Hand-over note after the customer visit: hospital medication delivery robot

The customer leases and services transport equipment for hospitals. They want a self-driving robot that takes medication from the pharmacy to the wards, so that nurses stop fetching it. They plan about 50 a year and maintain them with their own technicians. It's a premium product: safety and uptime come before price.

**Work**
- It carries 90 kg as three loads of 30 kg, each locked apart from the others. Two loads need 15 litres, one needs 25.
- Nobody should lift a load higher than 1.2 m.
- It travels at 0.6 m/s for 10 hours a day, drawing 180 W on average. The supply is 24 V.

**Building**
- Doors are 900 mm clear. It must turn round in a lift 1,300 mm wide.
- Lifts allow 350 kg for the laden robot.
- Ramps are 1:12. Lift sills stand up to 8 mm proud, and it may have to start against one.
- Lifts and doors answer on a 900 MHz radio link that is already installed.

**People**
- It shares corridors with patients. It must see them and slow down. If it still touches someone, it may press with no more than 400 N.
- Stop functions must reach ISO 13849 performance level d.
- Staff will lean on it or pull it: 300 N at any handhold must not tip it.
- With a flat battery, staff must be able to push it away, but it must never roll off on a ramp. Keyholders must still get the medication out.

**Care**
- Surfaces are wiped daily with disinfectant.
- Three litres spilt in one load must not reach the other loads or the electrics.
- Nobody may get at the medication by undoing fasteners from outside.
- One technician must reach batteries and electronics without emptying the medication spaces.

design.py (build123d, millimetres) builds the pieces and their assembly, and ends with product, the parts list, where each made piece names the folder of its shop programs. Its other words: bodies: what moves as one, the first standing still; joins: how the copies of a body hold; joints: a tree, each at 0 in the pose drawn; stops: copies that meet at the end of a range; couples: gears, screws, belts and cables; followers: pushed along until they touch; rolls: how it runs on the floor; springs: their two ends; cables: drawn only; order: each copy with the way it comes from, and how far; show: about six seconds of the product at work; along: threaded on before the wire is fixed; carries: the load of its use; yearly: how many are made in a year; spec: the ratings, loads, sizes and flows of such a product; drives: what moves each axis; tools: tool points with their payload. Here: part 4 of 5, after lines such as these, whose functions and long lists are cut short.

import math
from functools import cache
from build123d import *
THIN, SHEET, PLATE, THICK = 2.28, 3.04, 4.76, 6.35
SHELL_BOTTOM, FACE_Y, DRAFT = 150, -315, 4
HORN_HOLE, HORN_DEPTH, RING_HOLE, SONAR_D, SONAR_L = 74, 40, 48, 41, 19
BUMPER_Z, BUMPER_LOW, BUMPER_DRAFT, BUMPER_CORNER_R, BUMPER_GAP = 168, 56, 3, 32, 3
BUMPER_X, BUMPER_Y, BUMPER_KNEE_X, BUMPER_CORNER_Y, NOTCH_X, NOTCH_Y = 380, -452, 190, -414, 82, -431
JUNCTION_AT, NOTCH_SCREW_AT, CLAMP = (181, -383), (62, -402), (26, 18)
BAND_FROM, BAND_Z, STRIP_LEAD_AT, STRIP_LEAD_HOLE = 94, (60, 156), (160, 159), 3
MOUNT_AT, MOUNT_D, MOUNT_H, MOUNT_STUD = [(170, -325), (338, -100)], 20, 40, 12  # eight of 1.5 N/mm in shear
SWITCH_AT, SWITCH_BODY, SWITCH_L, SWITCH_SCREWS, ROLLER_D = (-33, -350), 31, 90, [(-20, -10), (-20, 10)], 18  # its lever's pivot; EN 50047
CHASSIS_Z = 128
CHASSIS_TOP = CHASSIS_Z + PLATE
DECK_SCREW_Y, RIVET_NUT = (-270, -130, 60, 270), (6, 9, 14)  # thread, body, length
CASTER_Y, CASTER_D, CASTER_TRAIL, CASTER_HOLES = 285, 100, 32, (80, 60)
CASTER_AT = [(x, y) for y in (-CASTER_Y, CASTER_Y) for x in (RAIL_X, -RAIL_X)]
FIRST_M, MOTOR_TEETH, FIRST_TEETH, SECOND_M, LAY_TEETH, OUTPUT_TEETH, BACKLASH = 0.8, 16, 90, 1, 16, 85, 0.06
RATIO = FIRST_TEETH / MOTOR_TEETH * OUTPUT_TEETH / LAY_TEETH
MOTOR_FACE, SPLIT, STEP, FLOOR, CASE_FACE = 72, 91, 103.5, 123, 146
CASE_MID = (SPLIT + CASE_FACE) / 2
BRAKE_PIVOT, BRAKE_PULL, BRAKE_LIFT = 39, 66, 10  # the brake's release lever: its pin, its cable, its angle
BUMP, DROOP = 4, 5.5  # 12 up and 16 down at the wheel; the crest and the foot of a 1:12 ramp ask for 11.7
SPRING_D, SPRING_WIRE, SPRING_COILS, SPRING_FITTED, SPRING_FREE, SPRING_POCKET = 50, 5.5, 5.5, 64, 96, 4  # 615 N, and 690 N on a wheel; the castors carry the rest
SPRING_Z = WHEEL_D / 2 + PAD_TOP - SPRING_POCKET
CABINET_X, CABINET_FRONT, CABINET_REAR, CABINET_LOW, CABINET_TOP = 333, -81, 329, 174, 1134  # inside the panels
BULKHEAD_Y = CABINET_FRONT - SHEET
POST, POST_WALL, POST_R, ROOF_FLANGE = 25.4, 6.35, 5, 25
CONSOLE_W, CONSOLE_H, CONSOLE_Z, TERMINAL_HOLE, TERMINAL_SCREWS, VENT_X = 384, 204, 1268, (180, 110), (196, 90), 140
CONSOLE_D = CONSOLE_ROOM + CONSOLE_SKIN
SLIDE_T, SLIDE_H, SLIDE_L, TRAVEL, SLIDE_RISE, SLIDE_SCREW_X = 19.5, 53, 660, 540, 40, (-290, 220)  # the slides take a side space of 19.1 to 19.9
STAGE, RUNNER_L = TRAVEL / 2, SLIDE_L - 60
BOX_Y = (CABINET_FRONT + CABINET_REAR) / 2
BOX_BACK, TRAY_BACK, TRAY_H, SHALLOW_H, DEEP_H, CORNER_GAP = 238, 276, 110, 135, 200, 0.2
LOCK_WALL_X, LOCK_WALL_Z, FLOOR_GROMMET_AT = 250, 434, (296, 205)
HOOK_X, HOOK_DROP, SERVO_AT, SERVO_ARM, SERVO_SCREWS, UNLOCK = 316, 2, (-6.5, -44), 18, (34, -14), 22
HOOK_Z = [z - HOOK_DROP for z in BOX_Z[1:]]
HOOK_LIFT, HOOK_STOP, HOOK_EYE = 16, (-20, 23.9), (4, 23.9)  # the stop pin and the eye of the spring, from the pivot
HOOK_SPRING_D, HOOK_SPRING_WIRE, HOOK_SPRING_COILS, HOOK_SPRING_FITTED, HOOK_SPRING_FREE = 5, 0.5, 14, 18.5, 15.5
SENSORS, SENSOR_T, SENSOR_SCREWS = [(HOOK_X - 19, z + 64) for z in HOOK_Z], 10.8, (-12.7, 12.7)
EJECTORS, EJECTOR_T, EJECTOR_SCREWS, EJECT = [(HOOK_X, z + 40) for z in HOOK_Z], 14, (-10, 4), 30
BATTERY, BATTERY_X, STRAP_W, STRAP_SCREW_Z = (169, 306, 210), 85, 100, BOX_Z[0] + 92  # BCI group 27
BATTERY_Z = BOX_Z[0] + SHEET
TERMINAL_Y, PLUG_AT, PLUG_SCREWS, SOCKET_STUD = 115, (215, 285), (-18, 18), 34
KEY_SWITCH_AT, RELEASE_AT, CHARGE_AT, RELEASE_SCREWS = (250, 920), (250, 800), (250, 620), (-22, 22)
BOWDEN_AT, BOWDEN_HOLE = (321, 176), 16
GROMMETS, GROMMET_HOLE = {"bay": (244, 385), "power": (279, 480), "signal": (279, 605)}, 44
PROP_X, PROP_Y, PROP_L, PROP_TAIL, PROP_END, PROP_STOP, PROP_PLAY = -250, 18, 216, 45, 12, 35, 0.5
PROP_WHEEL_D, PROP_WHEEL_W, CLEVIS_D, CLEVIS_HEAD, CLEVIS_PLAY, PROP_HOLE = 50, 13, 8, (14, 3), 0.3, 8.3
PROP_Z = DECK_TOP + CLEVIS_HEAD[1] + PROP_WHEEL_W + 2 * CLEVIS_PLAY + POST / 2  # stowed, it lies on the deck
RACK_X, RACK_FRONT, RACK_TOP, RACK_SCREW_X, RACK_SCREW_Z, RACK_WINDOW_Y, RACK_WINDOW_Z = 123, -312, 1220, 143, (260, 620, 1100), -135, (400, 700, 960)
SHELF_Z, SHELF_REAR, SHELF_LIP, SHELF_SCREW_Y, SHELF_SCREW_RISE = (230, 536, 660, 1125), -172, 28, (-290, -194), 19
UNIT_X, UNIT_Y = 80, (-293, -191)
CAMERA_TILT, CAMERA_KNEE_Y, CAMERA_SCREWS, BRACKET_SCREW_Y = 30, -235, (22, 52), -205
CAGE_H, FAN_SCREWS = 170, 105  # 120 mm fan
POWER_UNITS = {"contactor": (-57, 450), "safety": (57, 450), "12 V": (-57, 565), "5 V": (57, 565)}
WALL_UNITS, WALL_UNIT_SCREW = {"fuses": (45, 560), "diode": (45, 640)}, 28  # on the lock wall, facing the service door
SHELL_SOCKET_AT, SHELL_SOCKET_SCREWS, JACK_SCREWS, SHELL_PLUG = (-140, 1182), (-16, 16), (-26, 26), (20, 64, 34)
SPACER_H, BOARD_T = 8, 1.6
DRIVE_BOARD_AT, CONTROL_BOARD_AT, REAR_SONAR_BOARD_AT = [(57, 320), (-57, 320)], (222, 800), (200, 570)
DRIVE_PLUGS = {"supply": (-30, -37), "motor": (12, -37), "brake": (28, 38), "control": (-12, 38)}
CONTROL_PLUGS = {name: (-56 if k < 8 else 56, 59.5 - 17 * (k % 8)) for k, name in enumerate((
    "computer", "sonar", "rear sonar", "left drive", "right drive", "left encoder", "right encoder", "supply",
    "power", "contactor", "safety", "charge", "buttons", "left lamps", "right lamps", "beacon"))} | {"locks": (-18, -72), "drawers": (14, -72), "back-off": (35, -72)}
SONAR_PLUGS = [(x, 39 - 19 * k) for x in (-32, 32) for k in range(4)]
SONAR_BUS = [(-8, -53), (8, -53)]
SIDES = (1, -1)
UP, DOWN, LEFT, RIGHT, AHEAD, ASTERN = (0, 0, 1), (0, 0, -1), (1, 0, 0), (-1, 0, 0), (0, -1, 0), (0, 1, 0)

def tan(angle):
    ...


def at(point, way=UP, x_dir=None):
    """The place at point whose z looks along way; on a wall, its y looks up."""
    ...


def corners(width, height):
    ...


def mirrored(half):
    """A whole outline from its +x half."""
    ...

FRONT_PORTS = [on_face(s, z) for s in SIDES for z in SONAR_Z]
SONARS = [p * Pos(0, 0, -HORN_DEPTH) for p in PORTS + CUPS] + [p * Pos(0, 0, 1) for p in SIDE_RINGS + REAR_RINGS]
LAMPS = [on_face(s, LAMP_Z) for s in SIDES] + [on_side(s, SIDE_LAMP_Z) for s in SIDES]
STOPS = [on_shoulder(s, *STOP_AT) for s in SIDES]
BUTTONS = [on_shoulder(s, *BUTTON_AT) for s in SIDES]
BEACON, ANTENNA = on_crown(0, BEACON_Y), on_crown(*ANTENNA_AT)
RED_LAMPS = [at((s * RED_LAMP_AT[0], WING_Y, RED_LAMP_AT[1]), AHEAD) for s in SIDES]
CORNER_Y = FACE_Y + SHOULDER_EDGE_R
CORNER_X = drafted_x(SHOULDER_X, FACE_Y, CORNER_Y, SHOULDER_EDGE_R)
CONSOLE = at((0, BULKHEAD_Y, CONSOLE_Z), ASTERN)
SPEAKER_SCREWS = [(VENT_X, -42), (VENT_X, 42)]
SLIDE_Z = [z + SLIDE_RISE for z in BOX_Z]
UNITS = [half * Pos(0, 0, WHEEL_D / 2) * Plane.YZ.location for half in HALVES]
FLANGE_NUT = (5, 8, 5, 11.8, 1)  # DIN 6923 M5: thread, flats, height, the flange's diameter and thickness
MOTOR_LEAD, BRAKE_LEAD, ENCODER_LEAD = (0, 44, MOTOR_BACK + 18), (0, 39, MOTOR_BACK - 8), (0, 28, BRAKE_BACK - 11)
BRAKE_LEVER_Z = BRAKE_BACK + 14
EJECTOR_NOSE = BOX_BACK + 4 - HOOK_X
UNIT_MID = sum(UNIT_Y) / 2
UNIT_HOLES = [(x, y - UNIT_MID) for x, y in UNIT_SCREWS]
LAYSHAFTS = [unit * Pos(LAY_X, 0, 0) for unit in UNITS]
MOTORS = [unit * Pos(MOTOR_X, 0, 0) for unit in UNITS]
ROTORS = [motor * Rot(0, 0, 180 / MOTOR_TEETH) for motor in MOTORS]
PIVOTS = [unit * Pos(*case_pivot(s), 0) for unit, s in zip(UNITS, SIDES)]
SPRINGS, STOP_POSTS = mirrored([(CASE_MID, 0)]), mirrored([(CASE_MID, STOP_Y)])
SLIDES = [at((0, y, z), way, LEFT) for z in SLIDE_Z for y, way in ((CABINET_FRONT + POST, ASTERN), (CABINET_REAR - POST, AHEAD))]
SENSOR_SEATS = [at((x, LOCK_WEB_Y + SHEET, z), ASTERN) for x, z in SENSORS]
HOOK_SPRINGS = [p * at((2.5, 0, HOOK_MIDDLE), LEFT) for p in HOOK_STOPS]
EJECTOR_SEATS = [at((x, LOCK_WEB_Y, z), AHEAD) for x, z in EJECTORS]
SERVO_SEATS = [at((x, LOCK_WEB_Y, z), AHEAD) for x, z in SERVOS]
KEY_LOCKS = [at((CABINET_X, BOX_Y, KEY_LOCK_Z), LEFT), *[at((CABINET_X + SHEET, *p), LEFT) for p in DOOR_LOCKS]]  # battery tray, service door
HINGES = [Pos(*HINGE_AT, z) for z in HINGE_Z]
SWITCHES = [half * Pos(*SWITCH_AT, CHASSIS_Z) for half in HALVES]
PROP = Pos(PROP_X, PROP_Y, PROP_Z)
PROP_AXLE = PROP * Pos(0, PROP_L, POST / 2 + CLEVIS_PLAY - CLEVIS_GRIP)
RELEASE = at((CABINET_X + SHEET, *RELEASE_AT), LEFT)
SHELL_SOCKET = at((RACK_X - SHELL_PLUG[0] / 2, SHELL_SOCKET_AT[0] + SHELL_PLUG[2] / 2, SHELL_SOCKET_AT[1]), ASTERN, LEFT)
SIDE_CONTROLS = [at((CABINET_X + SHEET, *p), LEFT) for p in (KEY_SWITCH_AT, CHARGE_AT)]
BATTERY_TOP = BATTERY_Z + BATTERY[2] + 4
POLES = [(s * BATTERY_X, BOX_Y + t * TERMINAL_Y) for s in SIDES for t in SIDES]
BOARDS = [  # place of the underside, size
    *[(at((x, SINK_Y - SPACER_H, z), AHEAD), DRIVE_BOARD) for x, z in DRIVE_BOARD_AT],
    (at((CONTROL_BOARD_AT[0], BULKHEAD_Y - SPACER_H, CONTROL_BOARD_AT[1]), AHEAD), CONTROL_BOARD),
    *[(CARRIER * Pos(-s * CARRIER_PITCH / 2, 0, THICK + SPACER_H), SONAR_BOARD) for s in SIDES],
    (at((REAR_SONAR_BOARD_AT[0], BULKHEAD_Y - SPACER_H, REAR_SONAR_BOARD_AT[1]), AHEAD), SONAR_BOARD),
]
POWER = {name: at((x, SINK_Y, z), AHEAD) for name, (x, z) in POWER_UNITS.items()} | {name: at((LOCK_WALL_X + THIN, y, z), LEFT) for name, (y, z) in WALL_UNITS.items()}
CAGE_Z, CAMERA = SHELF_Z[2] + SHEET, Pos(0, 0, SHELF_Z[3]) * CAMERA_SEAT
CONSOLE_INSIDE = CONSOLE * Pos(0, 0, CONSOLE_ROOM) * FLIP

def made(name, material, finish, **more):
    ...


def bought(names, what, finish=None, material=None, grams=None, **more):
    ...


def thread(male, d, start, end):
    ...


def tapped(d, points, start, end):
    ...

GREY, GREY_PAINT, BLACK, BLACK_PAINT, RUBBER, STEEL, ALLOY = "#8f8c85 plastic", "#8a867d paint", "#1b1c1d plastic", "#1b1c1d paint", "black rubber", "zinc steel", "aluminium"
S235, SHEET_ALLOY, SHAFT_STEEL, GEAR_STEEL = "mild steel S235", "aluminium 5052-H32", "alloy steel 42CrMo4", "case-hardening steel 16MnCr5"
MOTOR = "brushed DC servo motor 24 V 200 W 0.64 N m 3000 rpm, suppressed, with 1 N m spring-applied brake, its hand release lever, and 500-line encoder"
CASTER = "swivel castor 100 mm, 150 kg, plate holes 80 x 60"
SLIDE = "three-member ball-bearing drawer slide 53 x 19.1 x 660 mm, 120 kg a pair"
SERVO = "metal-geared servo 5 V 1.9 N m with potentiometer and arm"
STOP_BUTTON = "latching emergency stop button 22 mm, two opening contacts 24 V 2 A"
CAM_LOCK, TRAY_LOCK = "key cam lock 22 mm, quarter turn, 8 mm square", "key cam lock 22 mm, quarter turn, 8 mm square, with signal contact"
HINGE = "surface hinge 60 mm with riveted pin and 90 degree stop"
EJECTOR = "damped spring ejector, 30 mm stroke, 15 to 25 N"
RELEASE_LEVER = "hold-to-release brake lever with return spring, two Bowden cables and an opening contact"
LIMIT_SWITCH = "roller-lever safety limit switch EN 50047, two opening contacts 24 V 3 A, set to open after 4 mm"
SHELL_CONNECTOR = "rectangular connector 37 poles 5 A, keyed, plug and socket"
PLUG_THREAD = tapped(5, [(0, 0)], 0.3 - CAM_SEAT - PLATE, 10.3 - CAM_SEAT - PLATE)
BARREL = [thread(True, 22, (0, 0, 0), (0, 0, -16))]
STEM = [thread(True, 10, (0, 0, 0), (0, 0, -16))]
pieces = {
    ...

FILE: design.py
    **made("Battery front", SHEET_ALLOY, GREY_PAINT), **made("Lower front", SHEET_ALLOY, GREY_PAINT), **made("Middle front", SHEET_ALLOY, GREY_PAINT), **made("Upper front", SHEET_ALLOY, GREY_PAINT),
    **made("Pull", "aluminium 6063-T6", "#45443f paint"), **made("Strike", S235, STEEL), **made("Lock rail", SHEET_ALLOY, ALLOY),
    **made("Hook", S235, STEEL), **made("Hook pin", "stainless steel 303", "stainless steel"), **made("Battery strap", S235, STEEL), **made("Battery stop", S235, STEEL),
    **made("Heat sink plate", SHEET_ALLOY, ALLOY), **made("Left web", SHEET_ALLOY, ALLOY), **made("Right web", SHEET_ALLOY, ALLOY),
    **made("Shelf", SHEET_ALLOY, ALLOY), **made("Camera bracket", SHEET_ALLOY, ALLOY),
    **made("Drive board", "FR4", "green plastic"), **made("Control board", "FR4", "green plastic"), **made("Sonar board", "FR4", "green plastic"),
    **made("Front shell", "ABS", GREY), **made("Shell gasket", "foam", RUBBER), **made("Shell block", "ABS", BLACK), **made("Port surround", "ABS", GREY),
    **made("Sonar horn", "rubber EPDM", "#262a28 rubber"), **made("Side horn", "rubber EPDM", "#66645c rubber", folder="sonar_horn"), **made("Sonar ring", "rubber EPDM", RUBBER),
    **made("Left gear case", "aluminium 6061-T6", ALLOY), **made("Service door", S235, GREY_PAINT), **made("Key lock cam", S235, STEEL), **made("Hook spring", "stainless steel 304", "stainless steel"),
    **made("Hook stop", "stainless steel 303", "stainless steel"), **made("Bumper splice", "aluminium 6061-T6", ALLOY), **made("Plate clamp", S235, BLACK_PAINT), **made("Board carrier", SHEET_ALLOY, ALLOY),
    **made("Window", "acrylic", "#1f1619 plastic"), **made("Slot window", "acrylic", "#1f1619 plastic"), **made("Console", "ABS", GREY),
    **made("Bumper band", SHEET_ALLOY, BLACK_PAINT), **made("Top web", SHEET_ALLOY, BLACK_PAINT), **made("Lower web", SHEET_ALLOY, BLACK_PAINT),
    **made("Partition", SHEET_ALLOY, ALLOY), **made("Lock wall", SHEET_ALLOY, ALLOY), **made("Drawer liner", "ABS", "white plastic"),
    **made("Prop leg", "aluminium 6063-T6", ALLOY), **made("Prop lug", SHEET_ALLOY, GREY_PAINT), **made("Shell bobbin", "stainless steel 303", "stainless steel"),
    **bought("Motor stator", MOTOR, BLACK_PAINT, "steel", 1900), **bought("Motor rotor", MOTOR, "steel", "steel", 900),
    **bought("Motor brake", MOTOR, STEEL, "steel", 590), **bought("Brake lever", MOTOR, STEEL, "steel", 10), **bought("Motor encoder", MOTOR, BLACK, "PA6", 80),
    **bought("Wheel bearing outer ring; Wheel bearing inner ring", "BEARING 6204"), **bought("Layshaft bearing outer ring; Layshaft bearing inner ring", "BEARING 6000"),
    **bought("Shaft seal", "shaft lip seal DIN 3760 25 x 40 x 7 NBR", RUBBER, "rubber NBR", 10),
    **bought("Gear key", "parallel key DIN 6885 A 6 x 6 x 14", "steel", "steel", 4), **bought("Wheel key", "parallel key DIN 6885 A 6 x 6 x 20", "steel", "steel", 5),
    **bought("Pinion pin", "slotted spring pin ISO 8752 3 x 12", "blackened steel", "spring steel", 0.4),
    **bought("Wheel washer", "shaft end washer 8.4 x 30 x 3", STEEL, "steel", 15), **bought("Stop washer", "large washer ISO 7093 M8", STEEL, "steel", 6),
    **bought("Caster plate", CASTER, STEEL, "steel", 520), **bought("Caster fork", CASTER, STEEL, "steel", 480), **bought("Caster wheel", CASTER, "dark grey rubber", "polyurethane", 420),
    **bought("Rubber mount", "rubber bobbin mount 20 x 40, 40 Shore A, stud M6 x 12 and tapped hole M6", RUBBER, "rubber", 28, threads=[thread(True, 6, (0, 0, 0), (0, 0, -MOUNT_STUD)), *tapped(6, [(0, 0)], MOUNT_H, MOUNT_H - 9)]),
    **bought("Bumper switch", LIMIT_SWITCH, "yellow plastic", "PA6", 80), **bought("Bumper switch lever", LIMIT_SWITCH, STEEL, "steel", 20),
    **bought("Prop wheel", "plain-bore nylon wheel 50 x 13, 80 kg", "white plastic", "PA6", 28), **bought("Prop pin", "clevis pin 8 x 43 with head and clip groove", STEEL, "steel", 20),
    **bought("Shell screw", "knurled thumb screw DIN 464 M5 x 10", STEEL, "steel", 16, threads=[thread(True, 5, (0, 0, 0), (0, 0, -10))]),
    **bought("Bumper strip; Bumper strip mirrored", "pressure-sensitive safety edge, three ribs, self-adhesive, four wires, 24 V", "#1f2122 rubber", "rubber", 420),
    **bought("Corner strip", "pressure-sensitive safety edge, self-adhesive, 24 V", "#cfcba6 plastic", "rubber", 160),
    **bought("Junction box", "potted junction box, four ways", BLACK, "PA6", 20, threads=tapped(6, [(0, 0)], 0, -12)),
    **bought("Cable grommet", "cable grommet for a 44 mm hole", RUBBER, "rubber", 8), **bought("Floor grommet", "cable grommet for a 44 mm hole in 2 mm sheet", RUBBER, "rubber", 8), **bought("Lamp grommet", "grommet for a 64 mm round lamp", RUBBER, "rubber", 30),
    **bought("Deck grommet", "oval cable grommet for a 104 x 44 slot", RUBBER, "rubber", 14), **bought("Chassis grommet", "cable grommet for a 16 mm hole", RUBBER, "rubber", 2),
    **bought("Rivet nut", "flush rivet nut M6, knurled, grip 3", STEEL, "steel", 4, threads=tapped(6, [(0, 0)], 0, RIVET_NUT[2])),
    **bought("Drawer sensor", "photoelectric sensor 12 V with background suppression, 20 to 80 mm, set to 67", BLACK, "PBT", 20),
    **bought("Slide rail", SLIDE, STEEL, "steel", 850), **bought("Slide middle", SLIDE, STEEL, "steel", 750), **bought("Slide runner", SLIDE, STEEL, "steel", 550, threads=tapped(5, [(x, 0) for x in SLIDE_SCREW_X], SLIDE_T, 15.5)),
    **bought("Ejector", EJECTOR, "#3a3d40 plastic", "POM", 20), **bought("Ejector pin", EJECTOR, "white plastic", "POM", 4),
    **bought("Hinge leaf", HINGE, "stainless steel", "stainless steel", 70), **bought("Hinge flap", HINGE, "stainless steel", "stainless steel", 55), **bought("Hinge rivet", "RIVET 4x6"),
    **bought("Brake release", RELEASE_LEVER, BLACK_PAINT, "zinc", 260, threads=tapped(4, [(0, y) for y in RELEASE_SCREWS], 0, 9)), **bought("Brake release lever", RELEASE_LEVER, "red paint", "zinc", 110),
    **bought("Flush pull", "snap-in flush pull 104 x 48", "#33322f plastic", "PA6", 18),
    **bought("Lock servo", SERVO, BLACK, "PA6", 60), **bought("Lock servo arm", SERVO, ALLOY, "aluminium", 4),
    **bought("Key lock", TRAY_LOCK, "chrome", "zinc", 60, threads=BARREL), **bought("Key lock plug", TRAY_LOCK, "chrome", "brass", 40, threads=PLUG_THREAD),
    **bought("Door lock", CAM_LOCK, "chrome", "zinc", 50, threads=BARREL), **bought("Door lock plug", CAM_LOCK, "chrome", "brass", 40, threads=PLUG_THREAD), **bought("Cam washer", "large washer ISO 7093 M5", STEEL, "steel", 1.5),
    **bought("Battery", "sealed lead-acid battery 12 V 100 Ah, BCI group 27", "#3a3d40 plastic", "PP", 29500, threads=tapped(8, [(0, s * TERMINAL_Y) for s in SIDES], BATTERY[2] + 4, BATTERY[2] - 12)),
    **bought("Main fuse", "terminal fuse 60 A 58 V with holder", "red plastic", "PA6", 70),
    **bought("Battery plug", "blind-mate battery plug 2 poles 75 A", "red plastic", "PC", 50, threads=tapped(4, [(x, 0) for x in PLUG_SCREWS], 0, 9)),
    **bought("Battery socket", "blind-mate battery socket 2 poles 75 A", "red plastic", "PC", 55),
    **bought("Shell socket", SHELL_CONNECTOR, "#3a3d40 plastic", "PBT", 60, threads=tapped(3, [(0, y) for y in JACK_SCREWS], 0, -9)
             + [thread(False, 4, *[(x, y, -SHELL_PLUG[2] / 2) for x in (SHELL_PLUG[0] / 2, SHELL_PLUG[0] / 2 - 9)]) for y in SHELL_SOCKET_SCREWS]),
    **bought("Shell plug", SHELL_CONNECTOR, "#3a3d40 plastic", "PBT", 60),
    **bought("Key switch", "key switch 22 mm, 24 V 10 A", "chrome", "zinc", 70, threads=BARREL), **bought("Charge socket", "charging socket 22 mm, 30 V 16 A, two poles and an inhibit pole", BLACK, "PA6", 30, threads=BARREL),
    **bought("Contactor", "DC contactor 24 V 80 A with mirror contact, coil 12 V 4 W", BLACK, "PA6", 350),
    **bought("Safety relay", "configurable safety relay 24 V 5 W, ISO 13849 PL d: two-channel stops, two zones of 8k2 edges with muting, safe direction and speed from two encoders, contactor feedback", "yellow plastic", "PA6", 300),
    **bought("Fuse block", "blade fuse block, eight ways 32 V, with return bar and cover", BLACK, "PA6", 190, threads=tapped(4, mirrored([(WALL_UNIT_SCREW, 0)]), 0, 9)),
    **bought("Charge diode", "Schottky blocking diode module 45 V 40 A, insulated base", BLACK, "aluminium", 120, threads=tapped(4, mirrored([(WALL_UNIT_SCREW, 0)]), 0, 9)),
    **bought("Converter 12 V", "DC-DC converter 24 V to 12 V 5 A", ALLOY, "aluminium", 320), **bought("Converter 5 V", "DC-DC converter 24 V to 5 V 6 A", ALLOY, "aluminium", 320),
    **bought("Board spacer", "hexagon spacer M3 x 8, male and female", "brass", "brass", 2, threads=[thread(True, 3, (0, 0, 0), (0, 0, -5)), *tapped(3, [(0, 0)], SPACER_H, SPACER_H - 6)]),
    **bought("Strobe", "infrared line strobe 12 V 6 W", BLACK_PAINT, "aluminium", 650, threads=tapped(4, mirrored([(UNIT_X, 0)]), 0, 9)),
    **bought("Camera", "CCD camera 12 V 2 W with lens and infrared filter", BLACK_PAINT, "aluminium", 260, threads=tapped(4, [(0, sum(CAMERA_SCREWS) / 2 - d) for d in CAMERA_SCREWS], 0, 9)),
    **bought("Card cage", "3U card cage with navigation computer, frame grabber and speech card, 24 V 40 W", ALLOY, "aluminium", 4200,
             threads=tapped(4, UNIT_HOLES, 0, 9) + tapped(4, corners(FAN_SCREWS, FAN_SCREWS)[::3], CAGE_H, CAGE_H - 9)),
    **bought("Fan", "fan 120 mm 24 V 3 W", BLACK, "PBT", 160), **bought("Finger guard", "wire finger guard 120 mm", "chrome", "steel", 35),
    **bought("Radio", "radio modem 900 MHz 12 V 5 W", BLACK_PAINT, "aluminium", 700, threads=tapped(4, UNIT_HOLES, 0, 9)),
    **bought("Antenna", "whip antenna 900 MHz, bulkhead mounted", "#1d2230 plastic", "TPU", 45, threads=STEM),
    **bought("Keypad and display", "operator terminal with keypad and display, 12 V 4 W", "#3a3d40 plastic", "ABS", 750, threads=tapped(4, corners(*TERMINAL_SCREWS), 0, 8)),
    **bought("Speaker", "loudspeaker 64 mm 8 ohm 5 W", BLACK_PAINT, "steel", 140, threads=tapped(4, [(0, y) for _, y in SPEAKER_SCREWS], 0, 6)),
    **bought("Sonar", "electrostatic sonar sensor 41 mm with ranging electronics, 12 V, 0.15 to 10 m", "#6b6038 paint", "steel", 19),
    **bought("Turn lamp", "amber LED marker lamp 64 mm, 12 V 1 W", "#d9730d plastic", "PC", 55), **bought("Beacon", "amber LED beacon 12 V 2 W", "#ff8414 plastic", "PC", 60, threads=BARREL),
    **bought("Side lamp", "LED marker lamp 64 mm with smoked lens, 12 V 1 W", "#241c17 plastic", "PC", 55), **bought("Red lamp", "red LED panel lamp 12 V 0.3 W", "#b3262e plastic", "PC", 10, threads=STEM),
    **bought("Stop button", STOP_BUTTON, "chrome", "zinc", 60, threads=BARREL), **bought("Stop button head", STOP_BUTTON, "#54161c plastic", "PA6", 25),
    **bought("Shoulder button", "flat palm push button 22 mm, 24 V 1 A", BLACK, "PA6", 40, threads=BARREL),
    **bought("Panel nut", "panel nut M22 x 1.5", STEEL, "brass", 7, threads=tapped(22, [(0, 0)], 0, 4)),
    **bought("Stem nut", "panel nut M10 x 0.75", STEEL, "brass", 6, threads=tapped(10, [(0, 0)], 0, 5)),
    **bought("Adjuster nut", "ISO4035 M12"), **bought("Stop nut; Caster nut", "ISO7040 M8"), **bought("Bumper plate nut; Switch nut", "ISO10511 M4"), **bought("Hook nut", "ISO7040 M5"),
    **bought("Pivot clip", "DIN6799 12"), **bought("Hook clip", "DIN6799 4"), **bought("Prop clip", "DIN6799 6"), **bought("Case dowel", "ISO2338 5x16"), **bought("Block insert", "INSERT M5x8"), **bought("Speaker spring washer", "DIN137 M4"),
    **bought("Stop screw", "ISO4762 M8x110"), **bought("Caster screw", "ISO4762 M8x20"), **bought("Wheel screw, thread lock", "ISO4762 M8x16"), **bought("Terminal screw", "ISO4762 M8x12"),
    **bought("Bracket screw, thread lock", "ISO4762 M6x12"), **bought("Tray stud", "STUD M6x16"), **bought("Stud nut; Mount nut", "ISO7040 M6"), **bought("Cover screw, thread lock", "ISO4762 M5x25"), **bought("Motor screw, thread lock", "ISO4762 M5x20"), **bought("Fan screw", "ISO4762 M4x35"),
    **bought("Bumper screw", "ISO7380 M6x12", "blackened steel"), **bought("Junction screw", "ISO7380 M6x12"), **bought("Splice screw", "ISO7380 M6x25", "blackened steel"), **bought("Deck screw, thread lock; Loop screw, thread lock", "ISO7380 M6x16"),
    **bought("Runner screw, thread lock; Web screw; Strap screw", "ISO7380 M5x8"), **bought("Bulkhead clinch nut; Tray clinch nut", "CLINCH M5"),
    **bought("Panel stud", "STUD M5x35"), **bought("Short stud", "STUD M5x12"), **bought("Short stud nut, thread lock", "ISO4032 M5"),
    **bought("Post nut, thread lock", "hexagon flange nut M5 to DIN 6923, class 8", STEEL, "steel", 2, threads=tapped(FLANGE_NUT[0], [(0, 0)], 0, FLANGE_NUT[2])),
    **bought("Mount screw, thread lock", "ISO7380 M6x10"), **bought("Web clinch nut", "CLINCH M6"), **bought("Switch screw", "ISO4762 M4x45"), **bought("Bobbin screw, thread lock", "ISO7380 M5x14"),
    **bought("Slide screw, thread lock; Heat sink screw; Console screw; Cam screw, thread lock", "ISO7380 M5x10"), **bought("Ejector screw", "ISO4762 M3x18"), **bought("Jack screw", "ISO4762 M3x40"),
    **bought("Bumper plate screw", "ISO7380 M4x20", "blackened steel"), **bought("Sensor screw", "ISO4762 M3x14"), **bought("Camera bracket screw, thread lock", "ISO7380 M3x5"),
    **bought("Power screw; Strike screw, thread lock; Speaker screw", "ISO7380 M4x8"),
    **bought("Plug screw; Socket screw; Release screw; Fuse block screw; Strobe screw; Unit screw; Camera screw; Keypad screw", "ISO7380 M4x10"), **bought("Pull screw, thread lock", "ISO7380 M3x8"), **bought("Servo screw; Board screw; Shelf screw", "ISO7380 M3x6"),
}


# ---------------------------------------------------------------- Wiring
# Rail            Source                               Feeds
# 24 V, 60 A      two batteries, main fuse, tray plug  fuse block
# 29 V, 12 A      charge socket                        batteries, through the blocking diode, which leaves the socket dead, and a 15 A way of the fuse block
# 24 V, 40 A      fuse block through the contactor     two drive boards (20 A peak each): the motor of each wheel, and through a 1 A fuse on the board its brake
# 24 V, 3 A       fuse block                           control board: battery gauge, and the precharge of the drive boards
# 24 V, 10 A      fuse block through the key switch    both converters, safety relay, card cage and fan
# 12 V, 5 A       converter                            control board: encoders, drawer sensors, lamps, beacon, contactor coil, sonar boards; card cage: strobes, camera, radio, keypad
# 5 V, 6 A        converter                            lock servos, one at a time, through the control board
# The safety relay reads both stop buttons on two channels, the brake release's contact, the contactor's mirror contact, and two zones:
# in front two sets of ribs, both corner strips and the bumper's switch; astern two sets of ribs and the other switch.
# Its contacts and the control board's relay lie in series with the contactor's coil: either cuts the motors and drops the brakes.
# The control board's relay opens without its controller when the heartbeat stops, or when the charger's plug grounds the inhibit pole.
# The board reads both encoders, the buttons, the drawer sensors and the tray's lock, and commands the drive boards, lamps and servos.
# It lifts a drawer's hook only while the sensors see both other drawers shut.
# The sonars and the camera slow the robot to a creep of 0.2 m/s before anything is near; the edges and the bumper's switches are the last resort.
# The safety relay also trips if the robot reverses faster than this creep.
# After a touch the board asks the safety relay to mute that one zone. The relay grants 5 s, and only while both encoders show standstill
# or travel away from it at under 0.1 m/s: so the robot backs off by itself. The other zone and the stop buttons are never muted.
# A shoulder button asks the board to open the brakes, so that staff can push, but astern no faster than creep, or the safety relay lets the brakes close; stopped or without power, the red lever opens both by cable while it is held.
# All that the shell carries ends in one plug, behind the console; the antenna's lead screws onto the radio beside it.
# To reach the electronics: console off, plug out, two thumb screws out behind the service door, and the shell lifts off its keyholes.
def lead(d, finish, *route, on="frame"):
    """A cable of straight runs and round bends; a point may be (body, point)."""
    bodies = [p[0] if isinstance(p[0], str) else on for p in route]
    spots = [Vector(*(p[1] if isinstance(p[0], str) else p)) for p in route]
    through = []
    for k, (a, b) in enumerate(zip(spots, spots[1:])):
        way, length = (b - a).normalized(), (b - a).length
        first, last = k == 0, k == len(spots) - 2
        ease = min(4 * d + 4, length / (1 if first or last else 2))
        start, end = (0 if first else ease), (length if last else length - ease)
        for body, along in [(bodies[k], start), (bodies[k + 1], end)][:1 + (end - start > 1)]:
            through.append([body, [round(v, 1) for v in a + way * along], [round(v, 3) for v in way]])
    return {"d": d, "finish": finish, "through": through}


def spot(place, x=0, y=0, z=0):
    return tuple((place * Pos(x, y, z)).position)


def behind(place, depth, clear=22):
    """Out of the back of a fitting."""
    return [spot(place, z=-depth), spot(place, z=-depth - clear)]


def into(board, plug, height):
    """Down into a plug of one of the boards."""
    return [spot(BOARDS[board][0], *plug, height), spot(BOARDS[board][0], *plug, BOARD_T)]


def to_control(name, z):
    """Along the bulkhead at height z to a plug of the control board."""
    over, plug = into(2, CONTROL_PLUGS[name], 48)
    return [(*over[:2], z)] * (abs(over[2] - z) > 1) + [over, plug]


def power_pole(name, x, y):
    return spot(POWER[name], x, y, 18)


RED, WIRE, SIGNAL = "red plastic", "black rubber", "grey plastic"  # single plus cores; sheathed leads of two cores or more
TRUNK_Y, HIGH_Z = BULKHEAD_Y - SPACER_H - 48, 960  # the harness plane, and where it leaves the rack for the control board
POWER_Z, SIGNAL_Z = GROMMETS["bay"][1], GROMMETS["signal"][1]  # the lanes to the power panel and past the locks
(FUSE_Y, FUSE_Z), (DIODE_Y, DIODE_Z) = WALL_UNITS.values()
WALL_X, REAR_Y = CABINET_X - 16, CABINET_REAR - 33  # the lanes along side and rear panel, clear of all that slides
LOCK_X, BUMPER_LANE = LOCK_WALL_X + 18, 349  # between lock wall and lock rail; on the chassis plate, beside the rails
RISER_X, OVER_Z = RACK_X + 16, 1275  # the shell's leads climb beside the webs and cross above them
cables = []


def through_bulkhead(grommet, dx=0, dz=0):
    """From behind through one of its grommets to the harness plane."""
    x, z = GROMMETS[grommet]
    return [(x + dx, CABINET_FRONT + 30, z + dz), (x + dx, TRUNK_Y, z + dz)]


def along_wall(y, z, dx=0):
    """Forward along the side panel, and in behind the front post."""
    return [(WALL_X + dx, y, z), (WALL_X + dx, -24, z), (292, -42, z)]


def past_locks(y, z, dx, dz):
    """From behind the lock rail to the lane between fuse block and diode, and forward."""
    return [(LOCK_X + dx, y, z), (LOCK_X + dx, y, SIGNAL_Z + dz), (LOCK_X + dx, -10, SIGNAL_Z + dz)]


def from_fuses(dx, dz):
    """Down from the fuse block, through the bulkhead, and down to the lane of the power panel."""
    (x, z), y = GROMMETS["power"], FUSE_Y - 20 + dz
    return [(x + dx / 2, y, FUSE_Z - 30), (x + dx / 2, y, z + dz), *through_bulkhead("power", dx, dz), (GROMMETS["bay"][0] - 30 + dx, TRUNK_Y, POWER_Z + dz)]


def from_bumper(side, end, pole):
    """Round the end of a side rail, along the chassis plate and up to the safety relay; the first run lies slack, for the float."""
    low, x = CHASSIS_TOP + 8, POWER_UNITS["safety"][0] + pole
    return [(side * 240, end * 340, low), (side * BUMPER_LANE, end * 340, low), (side * BUMPER_LANE, TRUNK_Y, low), (side * 318, TRUNK_Y, low),
            (side * 318, TRUNK_Y, 270), (side * 225, TRUNK_Y, 300), (side * 225, TRUNK_Y, 400), (x, TRUNK_Y, 400), (x, TRUNK_Y, POWER_UNITS["safety"][1] - 32)]


def to_safety(x, z=520):
    """Down into the top of the safety relay."""
    return [(POWER_UNITS["safety"][0] + x, TRUNK_Y, z), (POWER_UNITS["safety"][0] + x, TRUNK_Y, POWER_UNITS["safety"][1] + 32)]


def up_shell(side, n, y, z):
    """The n-th lead of one side, up the inside of the shell."""
    return [(side * RISER_X, y - 3 * n, z), (side * RISER_X, y - 3 * n, OVER_Z + n)]


def to_shell_plug(n):
    x, y, z = spot(SHELL_SOCKET, 2 * (n % 7) - 6, -SHELL_PLUG[1] / 2, 10 + 7 * (n // 7))
    return [(x, -180, OVER_Z + n), (x, y, OVER_Z + n), (x, y, z)]


def from_shell_socket(n, z):
    x, y, top = spot(SHELL_SOCKET, 4 * (n % 4) - 8, SHELL_PLUG[1] / 2, -12 - 8 * (n // 4))
    return [(x, y, top), (x, y, z)]


# Battery tray
pole_z, plug_top = BATTERY_TOP + 6, PLUG_AT[1] + 12
to_plug = lambda y, z: [(215, y, z), (215, y, LOCK_WALL_Z - 50), (TRAY_BACK + 12, y, LOCK_WALL_Z - 50), (TRAY_BACK + 12, y, plug_top)]  # under the lock wall
cables += [
    lead(8, RED, (POLES[1][0] - 6, POLES[1][1] + 3, pole_z), (20, 40, pole_z + 12), (-20, 208, pole_z + 12), (POLES[2][0] + 6, POLES[2][1] - 3, pole_z), on="battery tray"),
    lead(8, RED, (POLES[0][0] + 50, POLES[0][1], pole_z + 6), *to_plug(PLUG_AT[0] + 12, pole_z + 6), on="battery tray"),
    lead(8, WIRE, (POLES[3][0] + 6, POLES[3][1] + 3, pole_z), (40, 90, pole_z + 24), *to_plug(PLUG_AT[0] - 12, pole_z + 24), on="battery tray"),
]

# Supply: socket, charger and key switch to the fuse block
for s, colour in zip(SIDES, (RED, WIRE)):
    (x, y), z = (FLOOR_GROMMET_AT[0] - 6, FLOOR_GROMMET_AT[1] + 5 * s), 482 + 6 * s
    cables.append(lead(8, colour, (WALL_X - 6, PLUG_AT[0] + 12 * s, plug_top), (WALL_X - 6, PLUG_AT[0] + 12 * s, 345), (x, y, 395), (x, y, z), (LOCK_X, 150, z), (LOCK_X, FUSE_Y + 25 + 6 * s, z), (LOCK_X, FUSE_Y + 25 + 6 * s, FUSE_Z - 30)))
charger, key_switch = behind(SIDE_CONTROLS[1], 36, 24), behind(SIDE_CONTROLS[0], 36, 24)
cables += [
    lead(6, WIRE, *charger, (LOCK_X - 4, 200, DIODE_Z), (LOCK_X - 4, DIODE_Y + 40, DIODE_Z)),
    lead(3, SIGNAL, *charger, *past_locks(225, CHARGE_AT[1], 8, 3)[1:], *through_bulkhead("signal", 12, 3), *to_control("charge", SIGNAL_Z + 3)),
    lead(6, WIRE, *[(LOCK_X - 4, y, z) for y, z in ((DIODE_Y - 40, DIODE_Z), (DIODE_Y - 66, DIODE_Z), (FUSE_Y - 66, FUSE_Z), (FUSE_Y - 40, FUSE_Z))]),
    lead(5, WIRE, *key_switch, (LOCK_X + 8, 215, 880), (LOCK_X + 8, 215, 668), (LOCK_X + 8, FUSE_Y + 58, 668), (LOCK_X + 8, FUSE_Y + 58, FUSE_Z + 15), (LOCK_X + 8, FUSE_Y + 40, FUSE_Z + 15)),
    lead(3, SIGNAL, spot(KEY_LOCKS[0], 0, 11, -12), *along_wall(BOX_Y, 315, 4)[:2], (292, -30, POWER_Z), *through_bulkhead("bay", 12), *to_control("drawers", POWER_Z)),
]
# Fuse block to the power panel and the card cage
cables += [
    lead(6, RED, *from_fuses(0, 0), (0, TRUNK_Y, POWER_Z), (0, TRUNK_Y + 12, 420), (0, *power_pole("contactor", 35, 0)[1:]), power_pole("contactor", 35, 0)),
    lead(4, WIRE, *from_fuses(-8, 10), (112, TRUNK_Y, POWER_Z + 10), (112, TRUNK_Y, 500), (87, TRUNK_Y + 32, 505), power_pole("5 V", 30, -38)),
    lead(4, WIRE, *from_fuses(-3, 12), (108, TRUNK_Y, POWER_Z + 12), (108, TRUNK_Y - 16, 505), (-37, TRUNK_Y - 16, 505), power_pole("12 V", 20, -58), power_pole("12 V", 20, -38)),
    lead(4, WIRE, *from_fuses(2, 12), (104, TRUNK_Y, POWER_Z + 12), (104, TRUNK_Y - 20, 440), (20, TRUNK_Y - 20, 505), (20, TRUNK_Y - 15, 700), (20, UNIT_MID + 63, 700)),
    lead(3, WIRE, *from_fuses(-12, 4), (77, TRUNK_Y, POWER_Z + 4), (77, TRUNK_Y, POWER_UNITS["safety"][1] - 32)),
    lead(3, WIRE, *from_fuses(7, 10)[:-1], *to_control("power", GROMMETS["power"][1] + 10)),
    lead(3, WIRE, power_pole("contactor", 0, -25), power_pole("contactor", 0, -50), (-20, TRUNK_Y, 404), *to_control("power", 404)),
    lead(4, WIRE, power_pole("12 V", 0, 38), power_pole("12 V", 0, 150), (-57, UNIT_MID + 63, 715)),
    lead(4, WIRE, power_pole("12 V", 20, 38), power_pole("12 V", 20, 120), (60, TRUNK_Y, 685), *to_control("supply", 685)),
    lead(4, WIRE, power_pole("5 V", 0, 38), power_pole("5 V", 0, 110), (100, TRUNK_Y, 675), *to_control("supply", 675)),
]
for board, (x, _) in enumerate(DRIVE_BOARD_AT):
    for s, colour in zip(SIDES, (RED, WIRE)):
        over, plug = into(board, (DRIVE_PLUGS["supply"][0] - 3.8 * s, DRIVE_PLUGS["supply"][1]), 55)
        source = [power_pole("contactor", 20 - 40 * board, -25), power_pole("contactor", 20 - 40 * board, -58)] if s > 0 else from_fuses(-5 + 10 * board, -8)
        cables.append(lead(4, colour, *source, (over[0], over[1], POWER_Z - 8), over, plug))
# Stop circuit
cables += [
    lead(3, WIRE, power_pole("contactor", 0, 25), power_pole("contactor", 0, 48), (-20, TRUNK_Y, 498), *to_control("contactor", 498)),
    lead(3, WIRE, power_pole("contactor", 20, 25), power_pole("contactor", 20, 56), *to_safety(-28, 506)),
    lead(4, WIRE, *to_safety(28, 510)[::-1], *to_control("safety", 510)),
    lead(5, SIGNAL, *to_safety(18, 516)[::-1], *to_control("back-off", 516)),
    lead(3, SIGNAL, spot(RELEASE, 0, 0, -28), spot(RELEASE, 0, 0, -48), *past_locks(232, 770, 12, -3), *through_bulkhead("signal", 12, -3), (245, TRUNK_Y, 504), *to_safety(-19, 504)),
]
# Shell socket to the control board and the safety relay
cables += [lead(4, WIRE, *from_shell_socket(n, HIGH_Z + 5 * n), *to_control(name, HIGH_Z + 5 * n)) for n, name in enumerate(("sonar", "buttons", "left lamps", "right lamps", "beacon"))]
cables += [lead(4, WIRE, *from_shell_socket(5 + n, 700), *to_safety(10 * n - 10, 640)) for n in range(3)]  # both stop buttons, the corner strips
for k, (s, name) in enumerate(zip(SIDES, ("left", "right"))):
    # Each lead of a motor is free from the pivot line on
    arm, motor = f"{name} arm", MOTORS[k]
    for d, plug, gland, height in ((7, "motor", MOTOR_LEAD, 165), (4, "brake", BRAKE_LEAD, 175)):
        over, end = into(k, DRIVE_PLUGS[plug], 54 + 8 * (plug == "brake"))
        x, y, z = spot(motor, *gland)
        cables.append(lead(d, WIRE, end, over, (*over[:2], height), (arm, (x, y, height)), (arm, (x, y, z))))
    x, y, z = spot(motor, *ENCODER_LEAD)
    cables.append(lead(4, SIGNAL, (arm, (x, y, z)), (arm, (x, y, 155 + 30 * (s > 0))), (96 + 3 * s, -150, 155 + 30 * (s > 0)), (96 + 3 * s, -150, 372), *to_control(f"{name} encoder", 372)))
    over, end = into(k, DRIVE_PLUGS["control"], 48)
    cables.append(lead(4, SIGNAL, end, over, (*over[:2], 410), *to_control(f"{name} drive", 410)))
    # The Bowden cable of its brake
    x, y = BOWDEN_AT[0], BOWDEN_AT[1] + 3 * s
    pull = [(f"{name} brake lever", spot(motor, BRAKE_PULL, 0, BRAKE_LEVER_Z + 2)), (arm, spot(motor, BRAKE_PULL, 0, 45))]
    under = [(100, 205, 100), (260, 190, 85)] if s > 0 else [(-45, -215, 100), (180, -215, 100), (245, -150, 100), (245, 130, 85)]
    stub = spot(RELEASE, 3 * s, -11, -15)
    floor = FLOOR_GROMMET_AT[0] + 8, FLOOR_GROMMET_AT[1] + 3 * s
    cables.append(lead(5, WIRE, *pull, *under, (x, y, 85), (x, y, 320), (*floor, 400), (*floor, 690), (x, stub[1], 760), ("brake release", stub)))
    # In the shell: sonars to their board, all else to the plug
    sonars = [behind(p, HORN_DEPTH + SONAR_L) for p in FRONT_PORTS[4 * k:4 * k + 4]] + [behind(p, SONAR_L) for p in (SONARS[12 + 2 * k], SONARS[8 + k], SONARS[10 + k], SONARS[13 + 2 * k])]
    for n, (back, clear) in enumerate(sonars):
        over, plug = into(3 + k, SONAR_PLUGS[n], 38)
        cables.append(lead(3, SIGNAL, back, clear, *up_shell(s, n, -240, clear[2]), (over[0], over[1] + 10, OVER_Z + n), (over[0], over[1] + 10, over[2]), plug))
    for n, (place, depth) in enumerate(((LAMPS[k], 22), (LAMPS[2 + k], 22), (STOPS[k], 45), (BUTTONS[k], 36), (RED_LAMPS[k], 20))):
        back, clear = behind(place, depth, 20)
        cables.append(lead(3, WIRE, back, clear, *up_shell(s, n, -205 if n < 4 else -150, clear[2]), *to_shell_plug(7 * k + n)))
    x, y = s * (CORNER_X + 19), CORNER_Y - 20
    cables.append(lead(2, WIRE, (x, y, SHELL_BOTTOM), (x, y, 140), (s * 285, -304, 140), (s * 285, -304, 355), (s * 285, -270, 355), *up_shell(s, 0, -270, 355), *to_shell_plug(7 * k + 5)))
    # Bumper: each rib set to its junction box, and on to the safety relay; so does each switch, up through a window of the chassis plate
    for t in SIDES:
        (x, y), (hole, z) = (s * JUNCTION_AT[0], t * JUNCTION_AT[1]), STRIP_LEAD_AT
        cables.append(lead(4, WIRE, (x + s * 14, y, z - 2), (s * 275, y, z - 2), (s * 275, -t * 358, z - 2), (s * 205, -t * 352, 150), (s * 205, -t * 340, CHASSIS_TOP + 8), *from_bumper(s, -t, 8 * s + 4 * t - 18)))
        cables.append(lead(2, WIRE, (s * hole, t * (BUMPER_Y - (BUMPER_Z - z) * tan(BUMPER_DRAFT)), z), (s * hole, t * -420, z), (x, y + t * -28, z), (x, y - t * 14, z)))
    way = [spot(SWITCHES[k], x, y, z) for x, y, z in ((SWITCH_BODY / 2 - SWITCH_L, 0, -16), (-92, 0, -16), (-92, 45, -16), (-92, 45, 13), (-130, 45, 13))]
    cables.append(lead(4, WIRE, *way, *from_bumper(-s, -s, 6 + 4 * s)))
# The sonar bus runs from the rear board through the control board and the shell's plug to the left board, and ends at the right one
(left_over, left_in), (link_over, link_out), (right_over, right_in), (rear_over, rear_in) = into(3, SONAR_BUS[0], 30), into(3, SONAR_BUS[1], 24), into(4, SONAR_BUS[0], 24), into(5, SONAR_BUS[0], 48)
cables += [
    lead(4, SIGNAL, left_in, left_over, (*left_over[:2], OVER_Z + 6), *to_shell_plug(6)),
    lead(4, SIGNAL, link_out, link_over, right_over, right_in),
    lead(4, SIGNAL, rear_in, rear_over, *to_control("rear sonar", rear_over[2])),
    lead(3, WIRE, *behind(BEACON, 24, 40), *to_shell_plug(13)),
]
for n, place in enumerate(SONARS[16:]):
    x, y, z = spot(place, z=-SONAR_L)
    dz, (over, plug) = 4 - 8 * (n % 2), into(5, SONAR_PLUGS[(7, 6, 4, 5)[n]], 48)
    lane = [*along_wall(268, 396 + dz, -2), *through_bulkhead("bay", dz, 10 - 6 * (n // 2))]
    cables.append(lead(3, SIGNAL, (x, y, z), (x, REAR_Y, z), (lane[0][0] - 22, REAR_Y, z + dz), *lane, (lane[-1][0], TRUNK_Y, over[2]), over, plug))
for n, seat in enumerate(SERVO_SEATS):
    x, y, z = spot(seat, 0, 0, -31)
    dz = 6 * n - 6
    cables.append(lead(3, WIRE, (x, y, z), (x, y + 16, z), *past_locks(y + 16, z, 2, dz), *through_bulkhead("signal", 2, dz), *to_control("locks", SIGNAL_Z + dz)))
    x, y, z = spot(SENSOR_SEATS[n], -10, 15.5, SENSOR_T / 2)
    cables.append(lead(4, SIGNAL, (x, y, z), (x, y, z + 20), (x, 186, z + 20), *past_locks(186, z + 20, -6, dz), *through_bulkhead("signal", -6, dz), *to_control("drawers", SIGNAL_Z + dz)))
cage_back, camera_back = UNIT_MID + 63, spot(CAMERA, 0, -8, -22)
cables += [
    lead(4, SIGNAL, (80, cage_back, 735), (80, TRUNK_Y, 735), *to_control("computer", 735)),
    *[lead(4, SIGNAL, (x, cage_back, 685), (x, -163, 685), (x, -163, z - 7), (x, UNIT_Y[0] + 32, z - 7)) for x, z in zip((0, -10), SHELF_Z)],
    lead(4, SIGNAL, (0, cage_back, 810), (0, -150, 810), (0, -150, 1095), (0, -212, 1105), camera_back),
    lead(4, SIGNAL, (-30, cage_back, 810), (-30, -150, 810), (-30, -150, 1146), (-30, cage_back, 1146)),
    lead(2, WIRE, (60, cage_back, 810), (60, -165, 810), (60, -165, 846), (60, UNIT_MID + 60, 846)),
    lead(4, SIGNAL, (30, cage_back, 810), (30, -130, 810), (30, -130, CONSOLE_Z), spot(CONSOLE, -30, 0, CONSOLE_D - 30)),
    lead(3, WIRE, (-80, cage_back, 810), (-80, -130, 810), (-80, -130, 1235), (-VENT_X, -110, CONSOLE_Z), spot(CONSOLE_INSIDE, VENT_X, 0, 30)),
    lead(4, WIRE, *behind(ANTENNA, 16, 40), (-80, -200, 1220), (-80, -200, SHELF_Z[3] + SHEET + 36)),
]


# ---------------------------------------------------------------- Bodies, joins and joints
def share(names, k, each=1):
    """The k-th lot of each copies of every piece named."""
    return [f"{name}-{k * each + n + 1}" for name in names.split("; ") for n in range(each)]


def every(names, count=1):
    return share(names, 0, count)


def join(first, second, how):
    """Pairs two lists of copies; a shorter second list is shared out evenly."""
    return [[a, second[k * len(second) // len(first)], how] for k, a in enumerate(first)]


def hinge(name, on, moves, point, axis, **more):
    return {"name": name, "type": "hinge", "on": on, "moves": moves, "at": list(point), "axis": list(axis), **more}


def slide(name, on, point, travel, **more):
    """All slides run out to the right."""
    return {"name": name, "type": "slide", "on": on, "moves": name, "at": list(point), "axis": list(RIGHT), "range": [0, travel], **more}


SHELL = ["Front shell-1"]
HORNS, RINGS = every("Sonar horn", 10) + every("Side horn", 2), every("Sonar ring", 8)
ROUND_LAMPS, CASES = every("Turn lamp; Side lamp", 2), every("Left gear case; Gear case")
LOCKS, PLUGS = ["Key lock-1", *every("Door lock", 2)], ["Key lock plug-1", *every("Door lock plug", 2)]
BOXES, FRONTS = ["Battery tray-1", "Shallow drawer-1", "Deep drawer-1", "Shallow drawer-2"], every("Battery front; Lower front; Middle front; Upper front")
DRAWERS = ["battery tray", "lower drawer", "middle drawer", "upper drawer"]
REAR_STUD_COPIES = every("Panel stud", 11)[6:] + every("Short stud", 9)[5:]
FRONT_STUD_COPIES = every("Panel stud", 19)[11:]
bodies, joints, stops, couples, followers, springs, drives = {"frame": ["Chassis plate-1"]}, [], [], [], [], [], []
joins = [
    *join(every("Side rail; Cross rail", 2), ["Chassis plate-1"], "weld"),  # MIG, stitched
    *[[a, b, "weld"] for a in every("Cross rail", 2) + ["Spring bridge-1"] for b in every("Side rail", 2)],
    *join(every("Post", 4), ["Deck-1"], "weld"), *join(every("Post", 4), ["Roof-1"], "weld"),  # TIG
    *[["Lock wall-1", b, "weld"] for b in ["Roof-1", *every("Post", 2), *every("Partition", 3)]], *[[a, b, "weld"] for a in every("Partition", 3) for b in share("Post", 1, 2)],  # TIG, stitched
    *join(every("Bumper band", 4), every("Top web", 2), "weld"), *join(every("Bumper band", 4), every("Lower web", 2), "weld"), *join(every("Prop lug", 2), BOXES[:1], "weld"),  # TIG
    *join(every("Loop post", 4), ["Loop rail-1"], "weld"),
    *join(FRONTS, BOXES, "weld"),  # TIG, down both side walls and along the top of the end wall
    *join(every("Buffer", 4), every("Stop sleeve", 2) * 2, "press"),
    *join(every("Pivot bush", 4) + every("Case dowel", 4), CASES * 2, "press"), *join(every("Shaft seal", 2), CASES, "press"),
    *join(every("Wheel bearing inner ring", 4), every("Wheel shaft", 2), "press"), *join(every("Layshaft bearing inner ring", 4), every("Layshaft", 2), "press"),
    *join(every("First gear", 2), every("Layshaft", 2), "press"), *join(every("Pinion pin", 2), every("Motor pinion", 2), "press"),
    *join(every("Tyre", 2), every("Hub", 2), "overmould"),
    *join(every("Bumper strip; Bumper strip mirrored", 2), every("Bumper", 2) * 2, "glue"),
    *join(every("Shell block", 10) + every("Port surround", 12) + every("Slot window; Corner strip", 2) + every("Window; Shell gasket; Board carrier"), SHELL, "glue"),
    *join(every("Block insert", 10), every("Shell block", 10), "press"),  # melted in hot
    *join(every("Tray stud", 4) + every("Tray clinch nut", 2), BOXES[:1], "press"), *join(every("Bulkhead clinch nut", 6), ["Bulkhead-1"], "press"),
    *join(every("Panel stud", 6) + every("Short stud", 5), ["Side panel-1"], "press"), *join(REAR_STUD_COPIES, ["Rear panel-1"], "press"), *join(FRONT_STUD_COPIES, ["Bulkhead-1"], "press"),
    *join(every("Web clinch nut", 16), every("Top web", 2), "press"), *join(every("Drawer liner", 3), BOXES[1:], "rests"),
    *join(every("Rivet nut", 8), every("Side rail", 2), "crimp"),  # upset behind the wall
    *join(HORNS, every("Port surround", 10) + SHELL * 2, "snap"), *join(RINGS, SHELL + ["Rear panel-1"], "snap"), *join(every("Sonar", 20), HORNS + RINGS, "press"),
    *join(every("Lamp grommet", 4), SHELL * 2 + share("Port surround", 5, 2), "snap"), *join(ROUND_LAMPS, every("Lamp grommet", 4), "press"),
    *join(every("Cable grommet", 3), ["Bulkhead-1"], "snap"), *join(every("Deck grommet", 2), ["Deck-1"], "snap"), *join(every("Flush pull", 2), ["Middle front-1"], "snap"),
    ["Chassis grommet-1", "Chassis plate-1", "snap"], ["Floor grommet-1", "Lock wall-1", "snap"],
]
for k, (s, side) in enumerate(zip(SIDES, ("left", "right"))):
    arm, wheel, layshaft, rotor, lever = (f"{side} {name}" for name in ("arm", "wheel", "layshaft", "rotor", "brake lever"))
    one = lambda name: f"{name}-{k + 1}"
    bodies[arm] = ([CASES[k]] + share("Gear cover; Shaft seal; Motor stator; Motor brake; Motor encoder", k) + share("Cover screw, thread lock", k, 5) + share("Motor screw, thread lock", k, 4)
                   + share("Pivot bush; Case dowel; Wheel bearing outer ring; Layshaft bearing outer ring", k, 2))
    bodies[wheel] = share("Wheel shaft; Gear key; Wheel key; Output gear; Hub; Tyre; Wheel washer; Wheel screw, thread lock", k) + share("Shaft sleeve; Wheel bearing inner ring", k, 2)
    bodies[layshaft] = share("Layshaft; First gear", k) + share("Layshaft bearing inner ring", k, 2)
    bodies[rotor], bodies[lever] = share("Motor rotor; Motor pinion; Pinion pin", k), share("Brake lever", k)
    joints += [
        hinge(f"{side} suspension", "frame", arm, spot(PIVOTS[k], z=CASE_MID), LEFT, range=[-DROOP, BUMP]),
        hinge(lever, arm, lever, spot(MOTORS[k], BRAKE_PIVOT, 0, BRAKE_LEVER_Z), DOWN, range=[0, BRAKE_LIFT]),
        hinge(wheel, arm, wheel, spot(UNITS[k], z=CASE_MID), LEFT),
        hinge(layshaft, arm, layshaft, spot(LAYSHAFTS[k], z=STEP), LEFT),
        hinge(rotor, arm, rotor, spot(MOTORS[k], z=MOTOR_FACE), LEFT),
    ]
    stops += [{"joint": f"{side} suspension", "at": angle, "between": [CASES[k], f"Buffer-{k + n}"]} for angle, n in ((BUMP, 1), (-DROOP, 3))]
    couples += [
        {"follows": layshaft, "drive": wheel, "ratio": -OUTPUT_TEETH / LAY_TEETH, "between": [one("Layshaft"), one("Output gear")]},
        {"follows": rotor, "drive": layshaft, "ratio": -FIRST_TEETH / MOTOR_TEETH, "between": [one("Motor pinion"), one("First gear")]},
        {"follows": lever, "drive": "brake release", "ratio": BRAKE_LIFT / 90, "cable": True},
    ]
    springs.append({"copy": one("Spring"), "from": [arm, [*SPRINGS[k], SPRING_Z]], "to": ["frame", [*SPRINGS[k], SPRING_Z + SPRING_FITTED]]})
    drives.append({"joint": wheel, "by": [one("Motor stator"), one("Motor rotor")], "rated": 17.9, "peak": 33.5, "speed": 3000 * 6 / RATIO, "brake": True})
bodies["brake release"] = ["Brake release lever-1"]
joints.append(hinge("brake release", "frame", "brake release", spot(RELEASE), RIGHT, range=[0, 90], holds_by="hand"))
for k, (x, y) in enumerate(CASTER_AT):
    fork, wheel = f"caster swivel {k + 1}", f"caster wheel {k + 1}"
    bodies[fork], bodies[wheel] = share("Caster fork", k), share("Caster wheel", k)
    joints += [hinge(fork, "frame", fork, (x, y, CHASSIS_Z - 16), UP), hinge(wheel, fork, wheel, (x, y + CASTER_TRAIL, CASTER_D / 2), LEFT)]
for k, drawer in enumerate(DRAWERS):
    bodies[drawer] = [BOXES[k], FRONTS[k]] + share("Pull; Strike", k) + share("Pull screw, thread lock; Strike screw, thread lock; Slide runner", k, 2) + share("Runner screw, thread lock", k, 4)
    bodies[drawer] += share("Drawer liner", k - 1) * (k > 0)
    (front, rear), free = (f"{drawer} {end} slide" for end in ("front", "rear")), {f"{drawer} lock": UNLOCK if k else 90}
    bodies[front], bodies[rear] = share("Slide middle", 2 * k), share("Slide middle", 2 * k + 1)
    joints += [slide(front, "frame", spot(SLIDES[2 * k], z=6), STAGE, after=free), slide(drawer, front, (0, BOX_Y, SLIDE_Z[k]), STAGE, after=free),
               slide(rear, "frame", spot(SLIDES[2 * k + 1], z=6), STAGE, after=free | {front: STAGE})]
    stops += [{"joint": middle, "at": end, "between": share("Slide middle; Slide rail", n)} for n, middle in enumerate((front, rear), 2 * k) for end in (0, STAGE)]
    stops += [{"joint": drawer, "at": 0, "between": [FRONTS[k], "Post-4"]}, {"joint": drawer, "at": STAGE, "between": share("Slide runner; Slide middle", 2 * k)}]
bodies["middle drawer"] += every("Flush pull", 2)
bodies["battery tray"] += every("Battery; Battery stop; Tray clinch nut; Strap screw; Plug screw", 2) + every("Battery strap; Main fuse; Battery plug") + every("Terminal screw; Tray stud; Stud nut", 4)
bodies["battery tray"] += every("Prop lug; Prop pin; Prop clip", 2)
bodies["tray prop"], bodies["prop wheel"] = ["Prop leg-1", *share("Prop pin; Prop clip", 2)], ["Prop wheel-1"]
PROP_RISE = round(math.degrees((PROP_Z - POST / 2 - BATTERY_Z) / PROP_TAIL), 1)  # until its tail meets the tray's floor
tray_out = {"battery tray lock": 90, "battery tray front slide": STAGE, "battery tray rear slide": STAGE, "battery tray": STAGE}
joints += [hinge("tray prop", "battery tray", "tray prop", spot(PROP), RIGHT, range=[-PROP_RISE, 90], after=tray_out, holds_by="hand"),
           hinge("prop wheel", "tray prop", "prop wheel", spot(PROP_AXLE, z=PROP_WHEEL_W / 2), UP)]
stops += [{"joint": "tray prop", "at": angle, "between": pair} for angle, pair in ((-PROP_RISE, ["Prop leg-1", BOXES[0]]), (90, ["Prop leg-1", "Prop pin-2"]))]
bodies["service door"] = ["Service door-1"] + every("Hinge flap; Door lock", 2) + share("Hinge rivet", 1, 4) + share("Panel nut", 4, 2)
for k, (name, on) in enumerate((("battery tray lock", "frame"), ("lower door lock", "service door"), ("upper door lock", "service door"))):
    bodies[name] = [PLUGS[k]] + share("Key lock cam; Cam washer; Cam screw, thread lock", k)
    joints.append(hinge(name, on, name, spot(KEY_LOCKS[k]), RIGHT if k else LEFT, range=[0, 90], holds_by=[PLUGS[k], LOCKS[k]]))
joints.append(hinge("service door", "frame", "service door", spot(HINGES[0]), DOWN, range=[0, 90], after={"lower door lock": 90, "upper door lock": 90}))
stops += [{"joint": "service door", "at": 0, "between": every("Service door; Side panel")}, {"joint": "service door", "at": 90, "between": every("Hinge flap; Hinge leaf")}]
for k, drawer in enumerate(DRAWERS[1:]):
    hook, lock, ejector = f"{drawer} hook", f"{drawer} lock", f"{drawer} ejector"
    bodies[hook], bodies[lock], bodies[ejector] = share("Hook", k), share("Lock servo arm", k), share("Ejector pin", k)
    joints += [hinge(lock, "frame", lock, spot(SERVO_SEATS[k], z=1), AHEAD, range=[0, UNLOCK]), hinge(hook, "frame", hook, (HOOK_X, BOX_Y, HOOK_Z[k]), ASTERN, range=[0, HOOK_LIFT]),
               slide(ejector, "frame", spot(EJECTOR_SEATS[k], EJECTOR_NOSE, 0, EJECTOR_T / 2), EJECT)]
    stops.append({"joint": hook, "at": HOOK_LIFT, "between": share("Hook; Hook stop", k)})
    springs.append({"copy": f"Hook spring-{k + 1}", "from": ["frame", list(spot(HOOK_SPRINGS[k]))], "to": [hook, list(spot(HOOK_SPRINGS[k], z=HOOK_SPRING_FITTED))]})
    followers += [{"joint": hook, "between": share("Hook; Lock servo arm", k), "toward": -1}, {"joint": ejector, "between": [f"Ejector pin-{k + 1}", BOXES[k + 1]], "toward": 1}]
    drives.append({"joint": lock, "by": share("Lock servo; Lock servo arm", k), "rated": 0.6, "peak": 1.9, "speed": 300, "brake": False})


# ---------------------------------------------------------------- Order of assembly
def put(copies, way=None, travel=40, **more):
    return {"put": copies, **({"from": [round(v, 4) for v in way], "travel": travel} if way else {}), **more}


def put_at(copies, places, sign, travel=40):
    """Each copy along the z of its place: from outside (1) or from behind (-1)."""
    return [put([copy], Plane(place).z_dir * sign, travel) for copy, place in zip(copies, places)]


def group(name, *steps):
    return {"group": name, "steps": list(steps)}


def drive_unit(k):
    """The groups that end in the left (0) or right (1) drive unit.
    The bearings are pressed on their shafts by the inner rings; both shafts then slide into the case together, in mesh."""
    s, n = SIDES[k], k + 1
    out, inward, ahead = (s, 0, 0), (-s, 0, 0), (0, -s, 0)
    bearings = lambda name: [put(share(f"{name} bearing outer ring; {name} bearing inner ring", 2 * k + seat), way, 70) for seat, way in enumerate((out, inward))]
    return [
        group(f"output {n}", put(share("Wheel shaft", k)), put(share("Gear key", k), ahead, 15), put(share("Output gear", k), inward, 50), put(share("Shaft sleeve", 2 * k + 1), inward), *bearings("Wheel")),
        group(f"layshaft {n}", put(share("Layshaft", k)), put(share("First gear", k), inward, 25), *bearings("Layshaft")),
        group(f"gears {n}", put([f"@output {n}"]), put([f"@layshaft {n}"], (0, s, 0), 40)),
        group(f"motor {n}", put(share("Motor stator; Motor rotor; Motor brake; Brake lever; Motor encoder", k)), put(share("Motor pinion", k), out, 30), *put_at(share("Pinion pin", k), [ROTORS[k] * at((0, 0, 0), LEFT)], 1, 20)),
        group(f"wheel {n}", put(share("Hub", k)), put(share("Tyre", k), out, 50)),  # the tyre is moulded on
        group(f"drive {n}", put([CASES[k]]), put(share("Pivot bush", 2 * k), out, 25), put(share("Pivot bush", 2 * k + 1) + share("Case dowel", k, 2) + share("Shaft seal", k), inward, 60),
              put([f"@gears {n}"], inward, 100),
              put(share("Gear cover", k), inward), put(share("Cover screw, thread lock", k, 5), inward), put([f"@motor {n}"], inward), put(share("Motor screw, thread lock", k, 4), inward, 25),
              put(share("Shaft sleeve", 2 * k), out, 50), put(share("Wheel key", k), ahead, 15), put([f"@wheel {n}"], out), put(share("Wheel washer", k), out), put(share("Wheel screw, thread lock", k), out),
              put(share("Pivot bracket", k), UP, 80), put(share("Pivot pin", k), out, 90), put(share("Pivot clip", k, 2), AHEAD)),
    ]
